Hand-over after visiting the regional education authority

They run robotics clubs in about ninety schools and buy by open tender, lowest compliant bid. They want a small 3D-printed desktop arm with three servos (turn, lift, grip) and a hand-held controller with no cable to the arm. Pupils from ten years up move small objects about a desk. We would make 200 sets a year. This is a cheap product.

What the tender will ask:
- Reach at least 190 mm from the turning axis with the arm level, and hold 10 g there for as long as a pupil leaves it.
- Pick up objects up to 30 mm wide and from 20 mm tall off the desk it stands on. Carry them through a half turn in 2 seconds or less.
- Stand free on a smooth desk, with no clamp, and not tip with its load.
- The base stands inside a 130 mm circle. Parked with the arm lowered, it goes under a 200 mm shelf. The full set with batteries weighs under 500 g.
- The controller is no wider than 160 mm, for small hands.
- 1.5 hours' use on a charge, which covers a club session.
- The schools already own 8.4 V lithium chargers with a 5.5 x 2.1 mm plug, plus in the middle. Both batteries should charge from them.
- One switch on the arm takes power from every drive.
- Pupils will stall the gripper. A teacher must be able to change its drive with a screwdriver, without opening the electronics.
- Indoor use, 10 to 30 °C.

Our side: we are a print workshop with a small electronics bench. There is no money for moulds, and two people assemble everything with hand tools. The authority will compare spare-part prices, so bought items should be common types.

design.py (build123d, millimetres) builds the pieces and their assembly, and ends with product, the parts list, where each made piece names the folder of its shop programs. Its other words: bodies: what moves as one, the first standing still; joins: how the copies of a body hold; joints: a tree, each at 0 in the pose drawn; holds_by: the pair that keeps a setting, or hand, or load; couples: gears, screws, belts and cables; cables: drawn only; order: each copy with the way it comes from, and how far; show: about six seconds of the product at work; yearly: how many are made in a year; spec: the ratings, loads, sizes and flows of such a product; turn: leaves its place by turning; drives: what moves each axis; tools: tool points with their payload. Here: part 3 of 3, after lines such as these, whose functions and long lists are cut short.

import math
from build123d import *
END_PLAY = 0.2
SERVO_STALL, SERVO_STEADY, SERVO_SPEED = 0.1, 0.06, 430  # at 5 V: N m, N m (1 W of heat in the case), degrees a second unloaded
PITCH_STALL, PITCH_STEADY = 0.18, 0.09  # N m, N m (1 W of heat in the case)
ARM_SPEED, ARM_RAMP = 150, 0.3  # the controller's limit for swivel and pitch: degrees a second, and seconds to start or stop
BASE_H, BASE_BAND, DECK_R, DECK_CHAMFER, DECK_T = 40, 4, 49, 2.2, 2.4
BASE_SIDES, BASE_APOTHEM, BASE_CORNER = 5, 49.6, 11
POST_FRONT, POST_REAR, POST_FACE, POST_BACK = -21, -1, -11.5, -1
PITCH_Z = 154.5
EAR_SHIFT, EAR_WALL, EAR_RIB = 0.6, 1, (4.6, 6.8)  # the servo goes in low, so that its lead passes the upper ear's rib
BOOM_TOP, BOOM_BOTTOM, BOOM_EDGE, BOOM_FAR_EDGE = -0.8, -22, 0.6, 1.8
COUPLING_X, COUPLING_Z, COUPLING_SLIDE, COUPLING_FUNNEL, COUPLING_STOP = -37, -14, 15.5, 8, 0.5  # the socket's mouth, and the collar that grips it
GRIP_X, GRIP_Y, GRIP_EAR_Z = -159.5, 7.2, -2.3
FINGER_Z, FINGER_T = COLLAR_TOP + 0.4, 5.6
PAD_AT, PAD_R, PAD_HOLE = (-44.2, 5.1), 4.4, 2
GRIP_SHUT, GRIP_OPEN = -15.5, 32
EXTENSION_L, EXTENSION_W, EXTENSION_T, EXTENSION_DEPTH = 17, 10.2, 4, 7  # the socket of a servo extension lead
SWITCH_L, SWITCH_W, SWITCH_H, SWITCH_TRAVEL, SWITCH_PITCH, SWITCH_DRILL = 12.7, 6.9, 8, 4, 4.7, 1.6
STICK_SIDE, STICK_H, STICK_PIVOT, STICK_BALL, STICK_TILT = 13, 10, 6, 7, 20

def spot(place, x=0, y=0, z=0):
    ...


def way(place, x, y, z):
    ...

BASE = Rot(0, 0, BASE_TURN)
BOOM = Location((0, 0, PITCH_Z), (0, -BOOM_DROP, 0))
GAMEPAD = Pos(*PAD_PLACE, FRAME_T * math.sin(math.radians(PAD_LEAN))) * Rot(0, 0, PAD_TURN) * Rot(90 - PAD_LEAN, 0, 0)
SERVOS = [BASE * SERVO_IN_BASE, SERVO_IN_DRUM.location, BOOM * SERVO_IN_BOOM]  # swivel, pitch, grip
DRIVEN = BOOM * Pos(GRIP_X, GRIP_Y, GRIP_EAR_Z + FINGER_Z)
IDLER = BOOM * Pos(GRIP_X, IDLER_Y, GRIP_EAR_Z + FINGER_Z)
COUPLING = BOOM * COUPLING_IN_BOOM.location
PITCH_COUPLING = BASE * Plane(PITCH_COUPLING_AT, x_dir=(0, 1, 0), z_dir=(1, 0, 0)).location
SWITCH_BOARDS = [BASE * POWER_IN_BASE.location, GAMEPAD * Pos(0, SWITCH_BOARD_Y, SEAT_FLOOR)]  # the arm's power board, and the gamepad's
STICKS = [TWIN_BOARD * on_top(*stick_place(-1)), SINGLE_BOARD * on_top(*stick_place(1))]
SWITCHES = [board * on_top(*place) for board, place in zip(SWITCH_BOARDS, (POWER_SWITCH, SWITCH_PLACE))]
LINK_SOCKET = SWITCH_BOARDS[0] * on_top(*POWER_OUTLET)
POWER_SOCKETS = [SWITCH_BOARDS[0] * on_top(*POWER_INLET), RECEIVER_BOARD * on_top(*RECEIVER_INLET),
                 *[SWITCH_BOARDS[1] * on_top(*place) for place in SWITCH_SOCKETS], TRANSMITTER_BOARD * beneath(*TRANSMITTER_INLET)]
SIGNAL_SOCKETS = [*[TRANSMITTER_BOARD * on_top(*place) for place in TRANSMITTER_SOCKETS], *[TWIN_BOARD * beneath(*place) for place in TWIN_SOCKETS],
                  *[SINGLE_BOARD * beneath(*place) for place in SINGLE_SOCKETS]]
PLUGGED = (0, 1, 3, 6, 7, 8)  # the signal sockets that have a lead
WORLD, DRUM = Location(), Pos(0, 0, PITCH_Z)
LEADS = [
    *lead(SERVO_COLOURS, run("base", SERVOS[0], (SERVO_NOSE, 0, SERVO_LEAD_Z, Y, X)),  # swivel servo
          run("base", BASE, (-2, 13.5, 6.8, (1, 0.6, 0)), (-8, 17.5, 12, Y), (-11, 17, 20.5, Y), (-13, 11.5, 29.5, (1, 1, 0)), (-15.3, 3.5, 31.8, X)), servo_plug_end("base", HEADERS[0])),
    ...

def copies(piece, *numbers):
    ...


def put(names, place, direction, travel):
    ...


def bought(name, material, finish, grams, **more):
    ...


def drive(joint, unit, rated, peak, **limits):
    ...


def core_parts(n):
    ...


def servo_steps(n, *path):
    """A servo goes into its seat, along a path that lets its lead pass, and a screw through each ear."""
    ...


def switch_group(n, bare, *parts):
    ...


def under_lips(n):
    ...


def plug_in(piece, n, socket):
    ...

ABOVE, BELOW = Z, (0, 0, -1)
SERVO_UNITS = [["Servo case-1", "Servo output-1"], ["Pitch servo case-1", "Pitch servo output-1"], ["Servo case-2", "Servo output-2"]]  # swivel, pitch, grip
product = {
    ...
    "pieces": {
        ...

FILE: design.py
        "Servo plug": bought("JR servo plug, three pins, 2.54 mm pitch, 3 A", "PA6", "black plastic", 0.4),  # no key: 5 V is in the middle, so a turned plug does no harm
        "Extension socket": bought("JR servo extension lead, 400 mm, with its socket, 3 A", "PA6", "black plastic", 0.7),
        "Pitch extension socket": bought("JR servo extension lead, 100 mm, with its socket, 3 A", "PA6", "black plastic", 0.7),
        "Power socket": bought("JST PH socket S2B-PH-SM4-TB, 2 A", "PA6", "#f2eee2 plastic", 0.3),
        "Power plug": bought("JST PH plug PHR-2, 2 A", "PA6", "white plastic", 0.15),
        "Link socket": bought("JST PH socket S3B-PH-SM4-TB, 2 A", "PA6", "#f2eee2 plastic", 0.4),
        "Link plug": bought("JST PH plug PHR-3, 2 A", "PA6", "white plastic", 0.2),
        "Signal socket": bought("JST SH socket SM03B-SRSS-TB, 1 A", "PA6", "#f2eee2 plastic", 0.08),
        "Signal plug": bought("JST SH plug SHR-03V-S, 1 A", "PA6", "white plastic", 0.04),
    },
    "bodies": {
        "base": ["Base shell-1"],
        "column": ["Column-1", "Swivel hub-1", "Servo output-1", "Servo horn-1", "Horn screw-1", "Pitch servo case-1", *copies("Small screw", 3, 4),
                   *copies("Foot insert", 1, 2, 3), *copies("Foot screw, thread lock", 1, 2, 3)],
        "boom": ["Boom-1", "Pitch servo output-1", "Pitch servo horn-1", "Hub screw, thread lock-1", "Servo case-2", *copies("Small screw", 5, 6),
                 "Pivot washer-1", "Pivot sleeve-1", "Pivot screw-1", "Extension socket-1", "Servo plug-4"],
        "driven finger": ["Driven finger-1", "Servo output-2", "Servo horn-2", "Horn screw-2"],
        "idler finger": ["Idler finger-1"],
        "left stick": ["Twin stick lever-1", "Stick cap-1"],
        "right stick": ["Single stick lever-1", "Stick cap-2"],
        "arm switch": ["Switch lever-1"],
        "gamepad switch": ["Switch lever-2"],
    },
    "joins": [
        ["Driven finger-1", "Servo horn-2", "press"],  # these four on crush ribs; a horn's arm takes the torque
        ["Swivel hub-1", "Servo horn-1", "press"],
        ["Boom-1", "Pitch servo horn-1", "press"],
        ["Boom-1", "Extension socket-1", "press"],
        *[[f"Foot insert-{n}", "Column-1", "press"] for n in (1, 2, 3)],  # knurled and pressed in hot
        *[[f"Rubber foot-{n}", "Base shell-1", "glue"] for n in range(1, BASE_SIDES + 1)],  # self-adhesive
        ["Ballast plate-1", "Floor cover-1", "glue"],  # epoxy
        ["Stick cap-1", "Twin stick lever-1", "press"],
        ["Stick cap-2", "Single stick lever-1", "press"],
        ["Twin stick frame-1", "Twin stick board-1", "solder"],
        ["Single stick frame-1", "Single stick board-1", "solder"],
        *[[f"Twin stick potentiometer-{n}", "Twin stick board-1", "solder"] for n in (1, 2)],
        ["Single stick potentiometer-1", "Single stick board-1", "solder"],
        ["Switch body-1", "Power board-1", "solder"],
        ["Charging socket-1", "Power board-1", "solder"],
        ["Switch body-2", "Switch board-1", "solder"],
        *[[f"Servo header-{n}", "Receiver board-1", "solder"] for n in (1, 2, 3, 4)],
        *[[f"Core socket-{n}", board, "solder"] for n, board in enumerate(2 * ["Receiver board-1"] + 2 * ["Transmitter board-1"], 1)],
        *[[f"Power socket-{n}", board, "solder"] for n, board in enumerate(["Power board-1", "Receiver board-1", *2 * ["Switch board-1"], "Transmitter board-1"], 1)],
        ["Link socket-1", "Power board-1", "solder"],
        *[[f"Signal socket-{n}", board, "solder"] for n, board in enumerate([*6 * ["Transmitter board-1"], *2 * ["Twin stick board-1"], "Single stick board-1"], 1)],
        # Modules and plugs hold by their spring contacts, and are pulled off by hand
        *[[f"Core module-{(n + 1) // 2}", f"Core socket-{n}", "press"] for n in (1, 2, 3, 4)],
        *[[f"Servo plug-{n}", f"Servo header-{n}", "press"] for n in (1, 2, 3)],
        ["Servo plug-4", "Extension socket-1", "press"],
        ["Servo plug-5", "Pitch extension socket-1", "press"],
        *[[f"Power plug-{n}", f"Power socket-{n}", "press"] for n in range(1, 6)],
        ["Link plug-1", "Link socket-1", "press"],
        *[[f"Signal plug-{n}", f"Signal socket-{k + 1}", "press"] for n, k in enumerate(PLUGGED, 1)],
    ],
    "joints": [
        {"name": "swivel", "type": "hinge", "on": "base", "moves": "column", "at": [0, 0, BASE_H], "axis": [0, 0, 1], "range": [-45, 135]},
        {"name": "pitch", "type": "hinge", "on": "column", "moves": "boom", "at": [0, POST_BACK, PITCH_Z], "axis": [0, 1, 0], "range": [-17, 163]},
        {"name": "grip", "type": "hinge", "on": "boom", "moves": "driven finger", "at": spot(DRIVEN), "axis": way(BOOM, *BELOW), "range": [GRIP_SHUT, GRIP_OPEN]},
        {"name": "idler", "type": "hinge", "on": "boom", "moves": "idler finger", "at": spot(IDLER), "axis": way(BOOM, *BELOW), "range": [-GRIP_OPEN, -GRIP_SHUT]},
        # The left stick is a gimbal that does not turn; springs inside centre both sticks, and detents inside hold the switches
        {"name": "left stick", "type": "ball", "on": "base", "moves": "left stick", "at": spot(STICKS[0], z=STICK_PIVOT), "axis": way(GAMEPAD, *ABOVE),
         "range": {"tilt": [-STICK_TILT, STICK_TILT], "lean": [-STICK_TILT, STICK_TILT], "turn": [-2, 2]}, "holds_by": ["Twin stick lever-1", "Twin stick frame-1"]},
        {"name": "right stick", "type": "hinge", "on": "base", "moves": "right stick", "at": spot(STICKS[1], z=STICK_PIVOT), "axis": way(GAMEPAD, 0, 1, 0),
         "range": [-STICK_TILT, STICK_TILT], "holds_by": ["Single stick lever-1", "Single stick frame-1"]},
        *[{"name": name, "type": "slide", "on": "base", "moves": name, "at": spot(SWITCHES[n], z=SWITCH_H), "axis": way(SWITCHES[n], 1, 0, 0), "range": [-SWITCH_TRAVEL, 0],
           "holds_by": [f"Switch lever-{n + 1}", f"Switch body-{n + 1}"]} for n, name in enumerate(("arm switch", "gamepad switch"))],
    ],
    "couples": [{"follows": "idler", "drive": "grip", "ratio": -1, "between": ["Idler finger-1", "Driven finger-1"]}],
    # With the boom level, the pitch servo carries 0.06 N m empty and 0.08 N m with the payload: under half of its stall torque, and 0.8 W of heat.
    # The servos' own speed would skid and tip the base: the controller holds swivel and pitch to ARM_SPEED, and eases them in and out over ARM_RAMP.
    # The receiver senses the grip servo's current and, after a second's stall, eases it back to 0.2 A, which is its rated torque.
    "drives": [drive("swivel", SERVO_UNITS[0], SERVO_STEADY, SERVO_STALL, controller_speed=ARM_SPEED, ramp_seconds=ARM_RAMP),
               drive("pitch", SERVO_UNITS[1], PITCH_STEADY, PITCH_STALL, controller_speed=ARM_SPEED, ramp_seconds=ARM_RAMP),
               drive("grip", SERVO_UNITS[2], SERVO_STEADY, SERVO_STALL)],
    "tools": [{"on": "Driven finger-1", "at": spot(DRIVEN, PAD_AT[0], PAD_AT[1] - PAD_R, FINGER_T / 2), "payload_kg": 0.01}],
    # Rails: each battery gives 7.4 V through its slide switch (3 A), which cuts servos and controller together; there is no other stop.
    # Arm: 7.4 V 1.6 A through a 2 A fuse to the receiver, whose converter gives 5 V 3 A to the core module and the servo headers (three stalled servos take 1.95 A).
    # Every power plug has red on pin 1 and black on pin 2. The receiver's lead leaves the power board by a three-way plug, so it can't change places with the battery's.
    # Headers 1, 2 and 3 reach the swivel, pitch and grip servos by flat leads (yellow pulse on pin 1, red 5 V on pin 2, brown ground on pin 3), the last two by an extension each; driver and potentiometer are in each servo.
    # Charging: with the arm's switch off, its rear socket reaches the pack through an ideal-diode circuit and a 1 A fuse; it takes a plug-in lithium charger of 8.4 V 0.3 A, plus in the middle.
    # Gamepad: 7.4 V 0.1 A through a 0.5 A fuse to the transmitter, whose regulator gives 3.3 V to the core module and, by three black three-core leads, to the sticks' potentiometers.
    # The gamepad's battery plug lies open on its face, and is pulled for charging; the same charger takes it by an adapter lead.
    "cables": LEADS,
    # Each servo is centred under power before its horn goes on; both faces of the deck and the boom's cone get PTFE grease.
    # The extension is hooked round its peg before the pitch servo shuts it in, and both leads are dropped down the column's straight duct.
    # The grip servo's plug is pushed up the straight boom to the window, where it meets the extension's socket. These are no steps here
    "order": [
        {"put": ["Base shell-1"]},
        put(copies("Rubber foot", 1, 2, 3, 4, 5), WORLD, BELOW, 10),
        put(["Swivel hub-1"], WORLD, BELOW, 50),
        {"group": "column", "steps": [
            {"put": ["Column-1"]}, put(copies("Foot insert", 1, 2, 3), WORLD, BELOW, 10), *servo_steps(2, (0, 0, -EAR_SHIFT), (0, 40, 0)), put(["Pitch servo horn-1"], SERVOS[1], ABOVE, 15)]},
        put(["@column"], WORLD, ABOVE, 20),
        put(copies("Foot screw, thread lock", 1, 2, 3), WORLD, BELOW, 50),
        {"group": "swivel drive", "steps": [
            {"put": ["Servo cradle-1"]}, *servo_steps(1, way(SERVOS[0], 0, 40, 0)), put(["Servo horn-1"], WORLD, ABOVE, 15), put(["Horn screw-1"], WORLD, ABOVE, 20)]},
        put(["@swivel drive"], WORLD, BELOW, 50),
        put(copies("Cover screw", 6, 7), WORLD, BELOW, 30),
        {"group": "boom", "steps": [
            {"put": ["Boom-1"]}, *servo_steps(3, way(BOOM, 0, 0, BOOM_TOP - GRIP_EAR_Z + END_PLAY), way(BOOM, 0, 25, 0)),
            put(["Driven finger-1"], BOOM, ABOVE, 15), put(["Servo horn-2"], BOOM, ABOVE, 15), put(["Horn screw-2"], BOOM, ABOVE, 15),
            put(["Pivot washer-1"], BOOM, ABOVE, 15), put(["Pivot sleeve-1"], BOOM, ABOVE, 15), put(["Idler finger-1"], BOOM, ABOVE, 15), put(["Pivot screw-1"], BOOM, ABOVE, 25)]},
        put(["@boom"], SERVOS[1], ABOVE, 45),
        put(["Hub screw, thread lock-1"], SERVOS[1], ABOVE, 20),
        {"group": "coupling", "steps": [{"put": ["Extension socket-1"]}, put(["Servo plug-4"], COUPLING, ABOVE, 15)]},
        {"put": ["@coupling"], "path": [way(BOOM, COUPLING_SLIDE, 0, 0), way(BOOM, 0, 20, 0)]},
        {"group": "pitch coupling", "steps": [{"put": ["Pitch extension socket-1"]}, put(["Servo plug-5"], PITCH_COUPLING, ABOVE, 15)]},
        {"put": ["@pitch coupling"], "path": [way(BASE, 0, -EXTENSION_T / 2, 0), (0, 0, -BASE_H)]},
        {"group": "floor", "steps": [
            {"put": ["Floor cover-1"]},
            put(["Ballast plate-1"], WORLD, BELOW, 10),
            {"group": "receiver", "steps": [
                {"put": ["Receiver board-1"]},
                put(["Power socket-2", *copies("Core socket", 1, 2), *copies("Servo header", 1, 2, 3, 4)], WORLD, ABOVE, 15)]},
            put(["@receiver"], WORLD, ABOVE, 35), put(copies("Small screw", 7, 8, 9, 10), WORLD, ABOVE, 30), put(core_parts(1), WORLD, ABOVE, 25),
            switch_group(1, "Power board-1", "Power socket-1", "Link socket-1", "Charging socket-1"), under_lips(1), put(["Cover screw-12"], SWITCH_BOARDS[0], ABOVE, 25),
            *[plug_in("Power plug", n, POWER_SOCKETS[n - 1]) for n in (1, 2)], plug_in("Link plug", 1, LINK_SOCKET),
            put(["Battery-1"], WORLD, ABOVE, 35), put(copies("Servo plug", 1, 2, 3), WORLD, ABOVE, 25)]},
        put(["@floor"], WORLD, BELOW, 40),
        put(copies("Cover screw", 1, 2, 3, 4, 5), WORLD, BELOW, 15),
        {"group": "gamepad", "steps": [
            {"put": ["Gamepad frame-1"]},
            {"group": "transmitter", "steps": [
                {"put": ["Transmitter board-1"]}, put(["Power socket-5"], GAMEPAD, BELOW, 15),
                put([*copies("Signal socket", *range(1, 7)), *copies("Core socket", 3, 4)], GAMEPAD, ABOVE, 15)]},
            put(["@transmitter"], GAMEPAD, ABOVE, 20), put(copies("Small screw", 11, 12), GAMEPAD, ABOVE, 20), put(core_parts(2), GAMEPAD, ABOVE, 20),
            switch_group(2, "Switch board-1", *copies("Power socket", 3, 4)), under_lips(2),
            {"group": "left stick", "steps": [
                {"put": ["Twin stick board-1"]}, put(copies("Signal socket", 7, 8), GAMEPAD, BELOW, 10),
                put(["Twin stick frame-1", "Twin stick lever-1", *copies("Twin stick potentiometer", 1, 2)], GAMEPAD, ABOVE, 15),
                plug_in("Signal plug", 4, SIGNAL_SOCKETS[6]), plug_in("Signal plug", 5, SIGNAL_SOCKETS[7])]},
            {"group": "right stick", "steps": [
                {"put": ["Single stick board-1"]}, put(["Signal socket-9"], GAMEPAD, BELOW, 10),
                put(["Single stick frame-1", "Single stick lever-1", "Single stick potentiometer-1"], GAMEPAD, ABOVE, 15),
                plug_in("Signal plug", 6, SIGNAL_SOCKETS[8])]},
            put(["@left stick"], GAMEPAD, ABOVE, 20), put(["@right stick"], GAMEPAD, ABOVE, 20),
            put(copies("Cover screw", 13, 14, 15, 16, 17), GAMEPAD, ABOVE, 25), put(copies("Stick cap", 1, 2), GAMEPAD, ABOVE, 15),
            *[plug_in("Signal plug", n, SIGNAL_SOCKETS[PLUGGED[n - 1]]) for n in (1, 2, 3)],
            *[plug_in("Power plug", n, POWER_SOCKETS[n - 1]) for n in (3, 4, 5)],
            {"group": "gamepad battery", "steps": [{"put": ["Battery cradle-1"]}, put(["Battery-2"], GAMEPAD, ABOVE, 20)]},
            put(["@gamepad battery"], GAMEPAD, BELOW, 20), put(copies("Cover screw", 8, 9, 10, 11), GAMEPAD, BELOW, 25)]},
        put(["@gamepad"], WORLD, ABOVE, 100),
    ],
    "show": [
        {"move": {"grip": 28, "pitch": -13}, "seconds": 1},
        {"move": {"grip": -8}, "seconds": 0.6},
        {"move": {"pitch": 45}, "seconds": 1.2},
        {"move": {"swivel": 95}, "seconds": 1.1},
        {"move": {"pitch": -13}, "seconds": 1.2},
        {"move": {"grip": 28}, "seconds": 0.5},
        {"move": {"swivel": 0, "pitch": 0, "grip": 0}, "seconds": 1.1},
    ],
    "spec": {"grams": 425, "volts": 7.4, "watts": 3, "run_hours": 1.5},
}
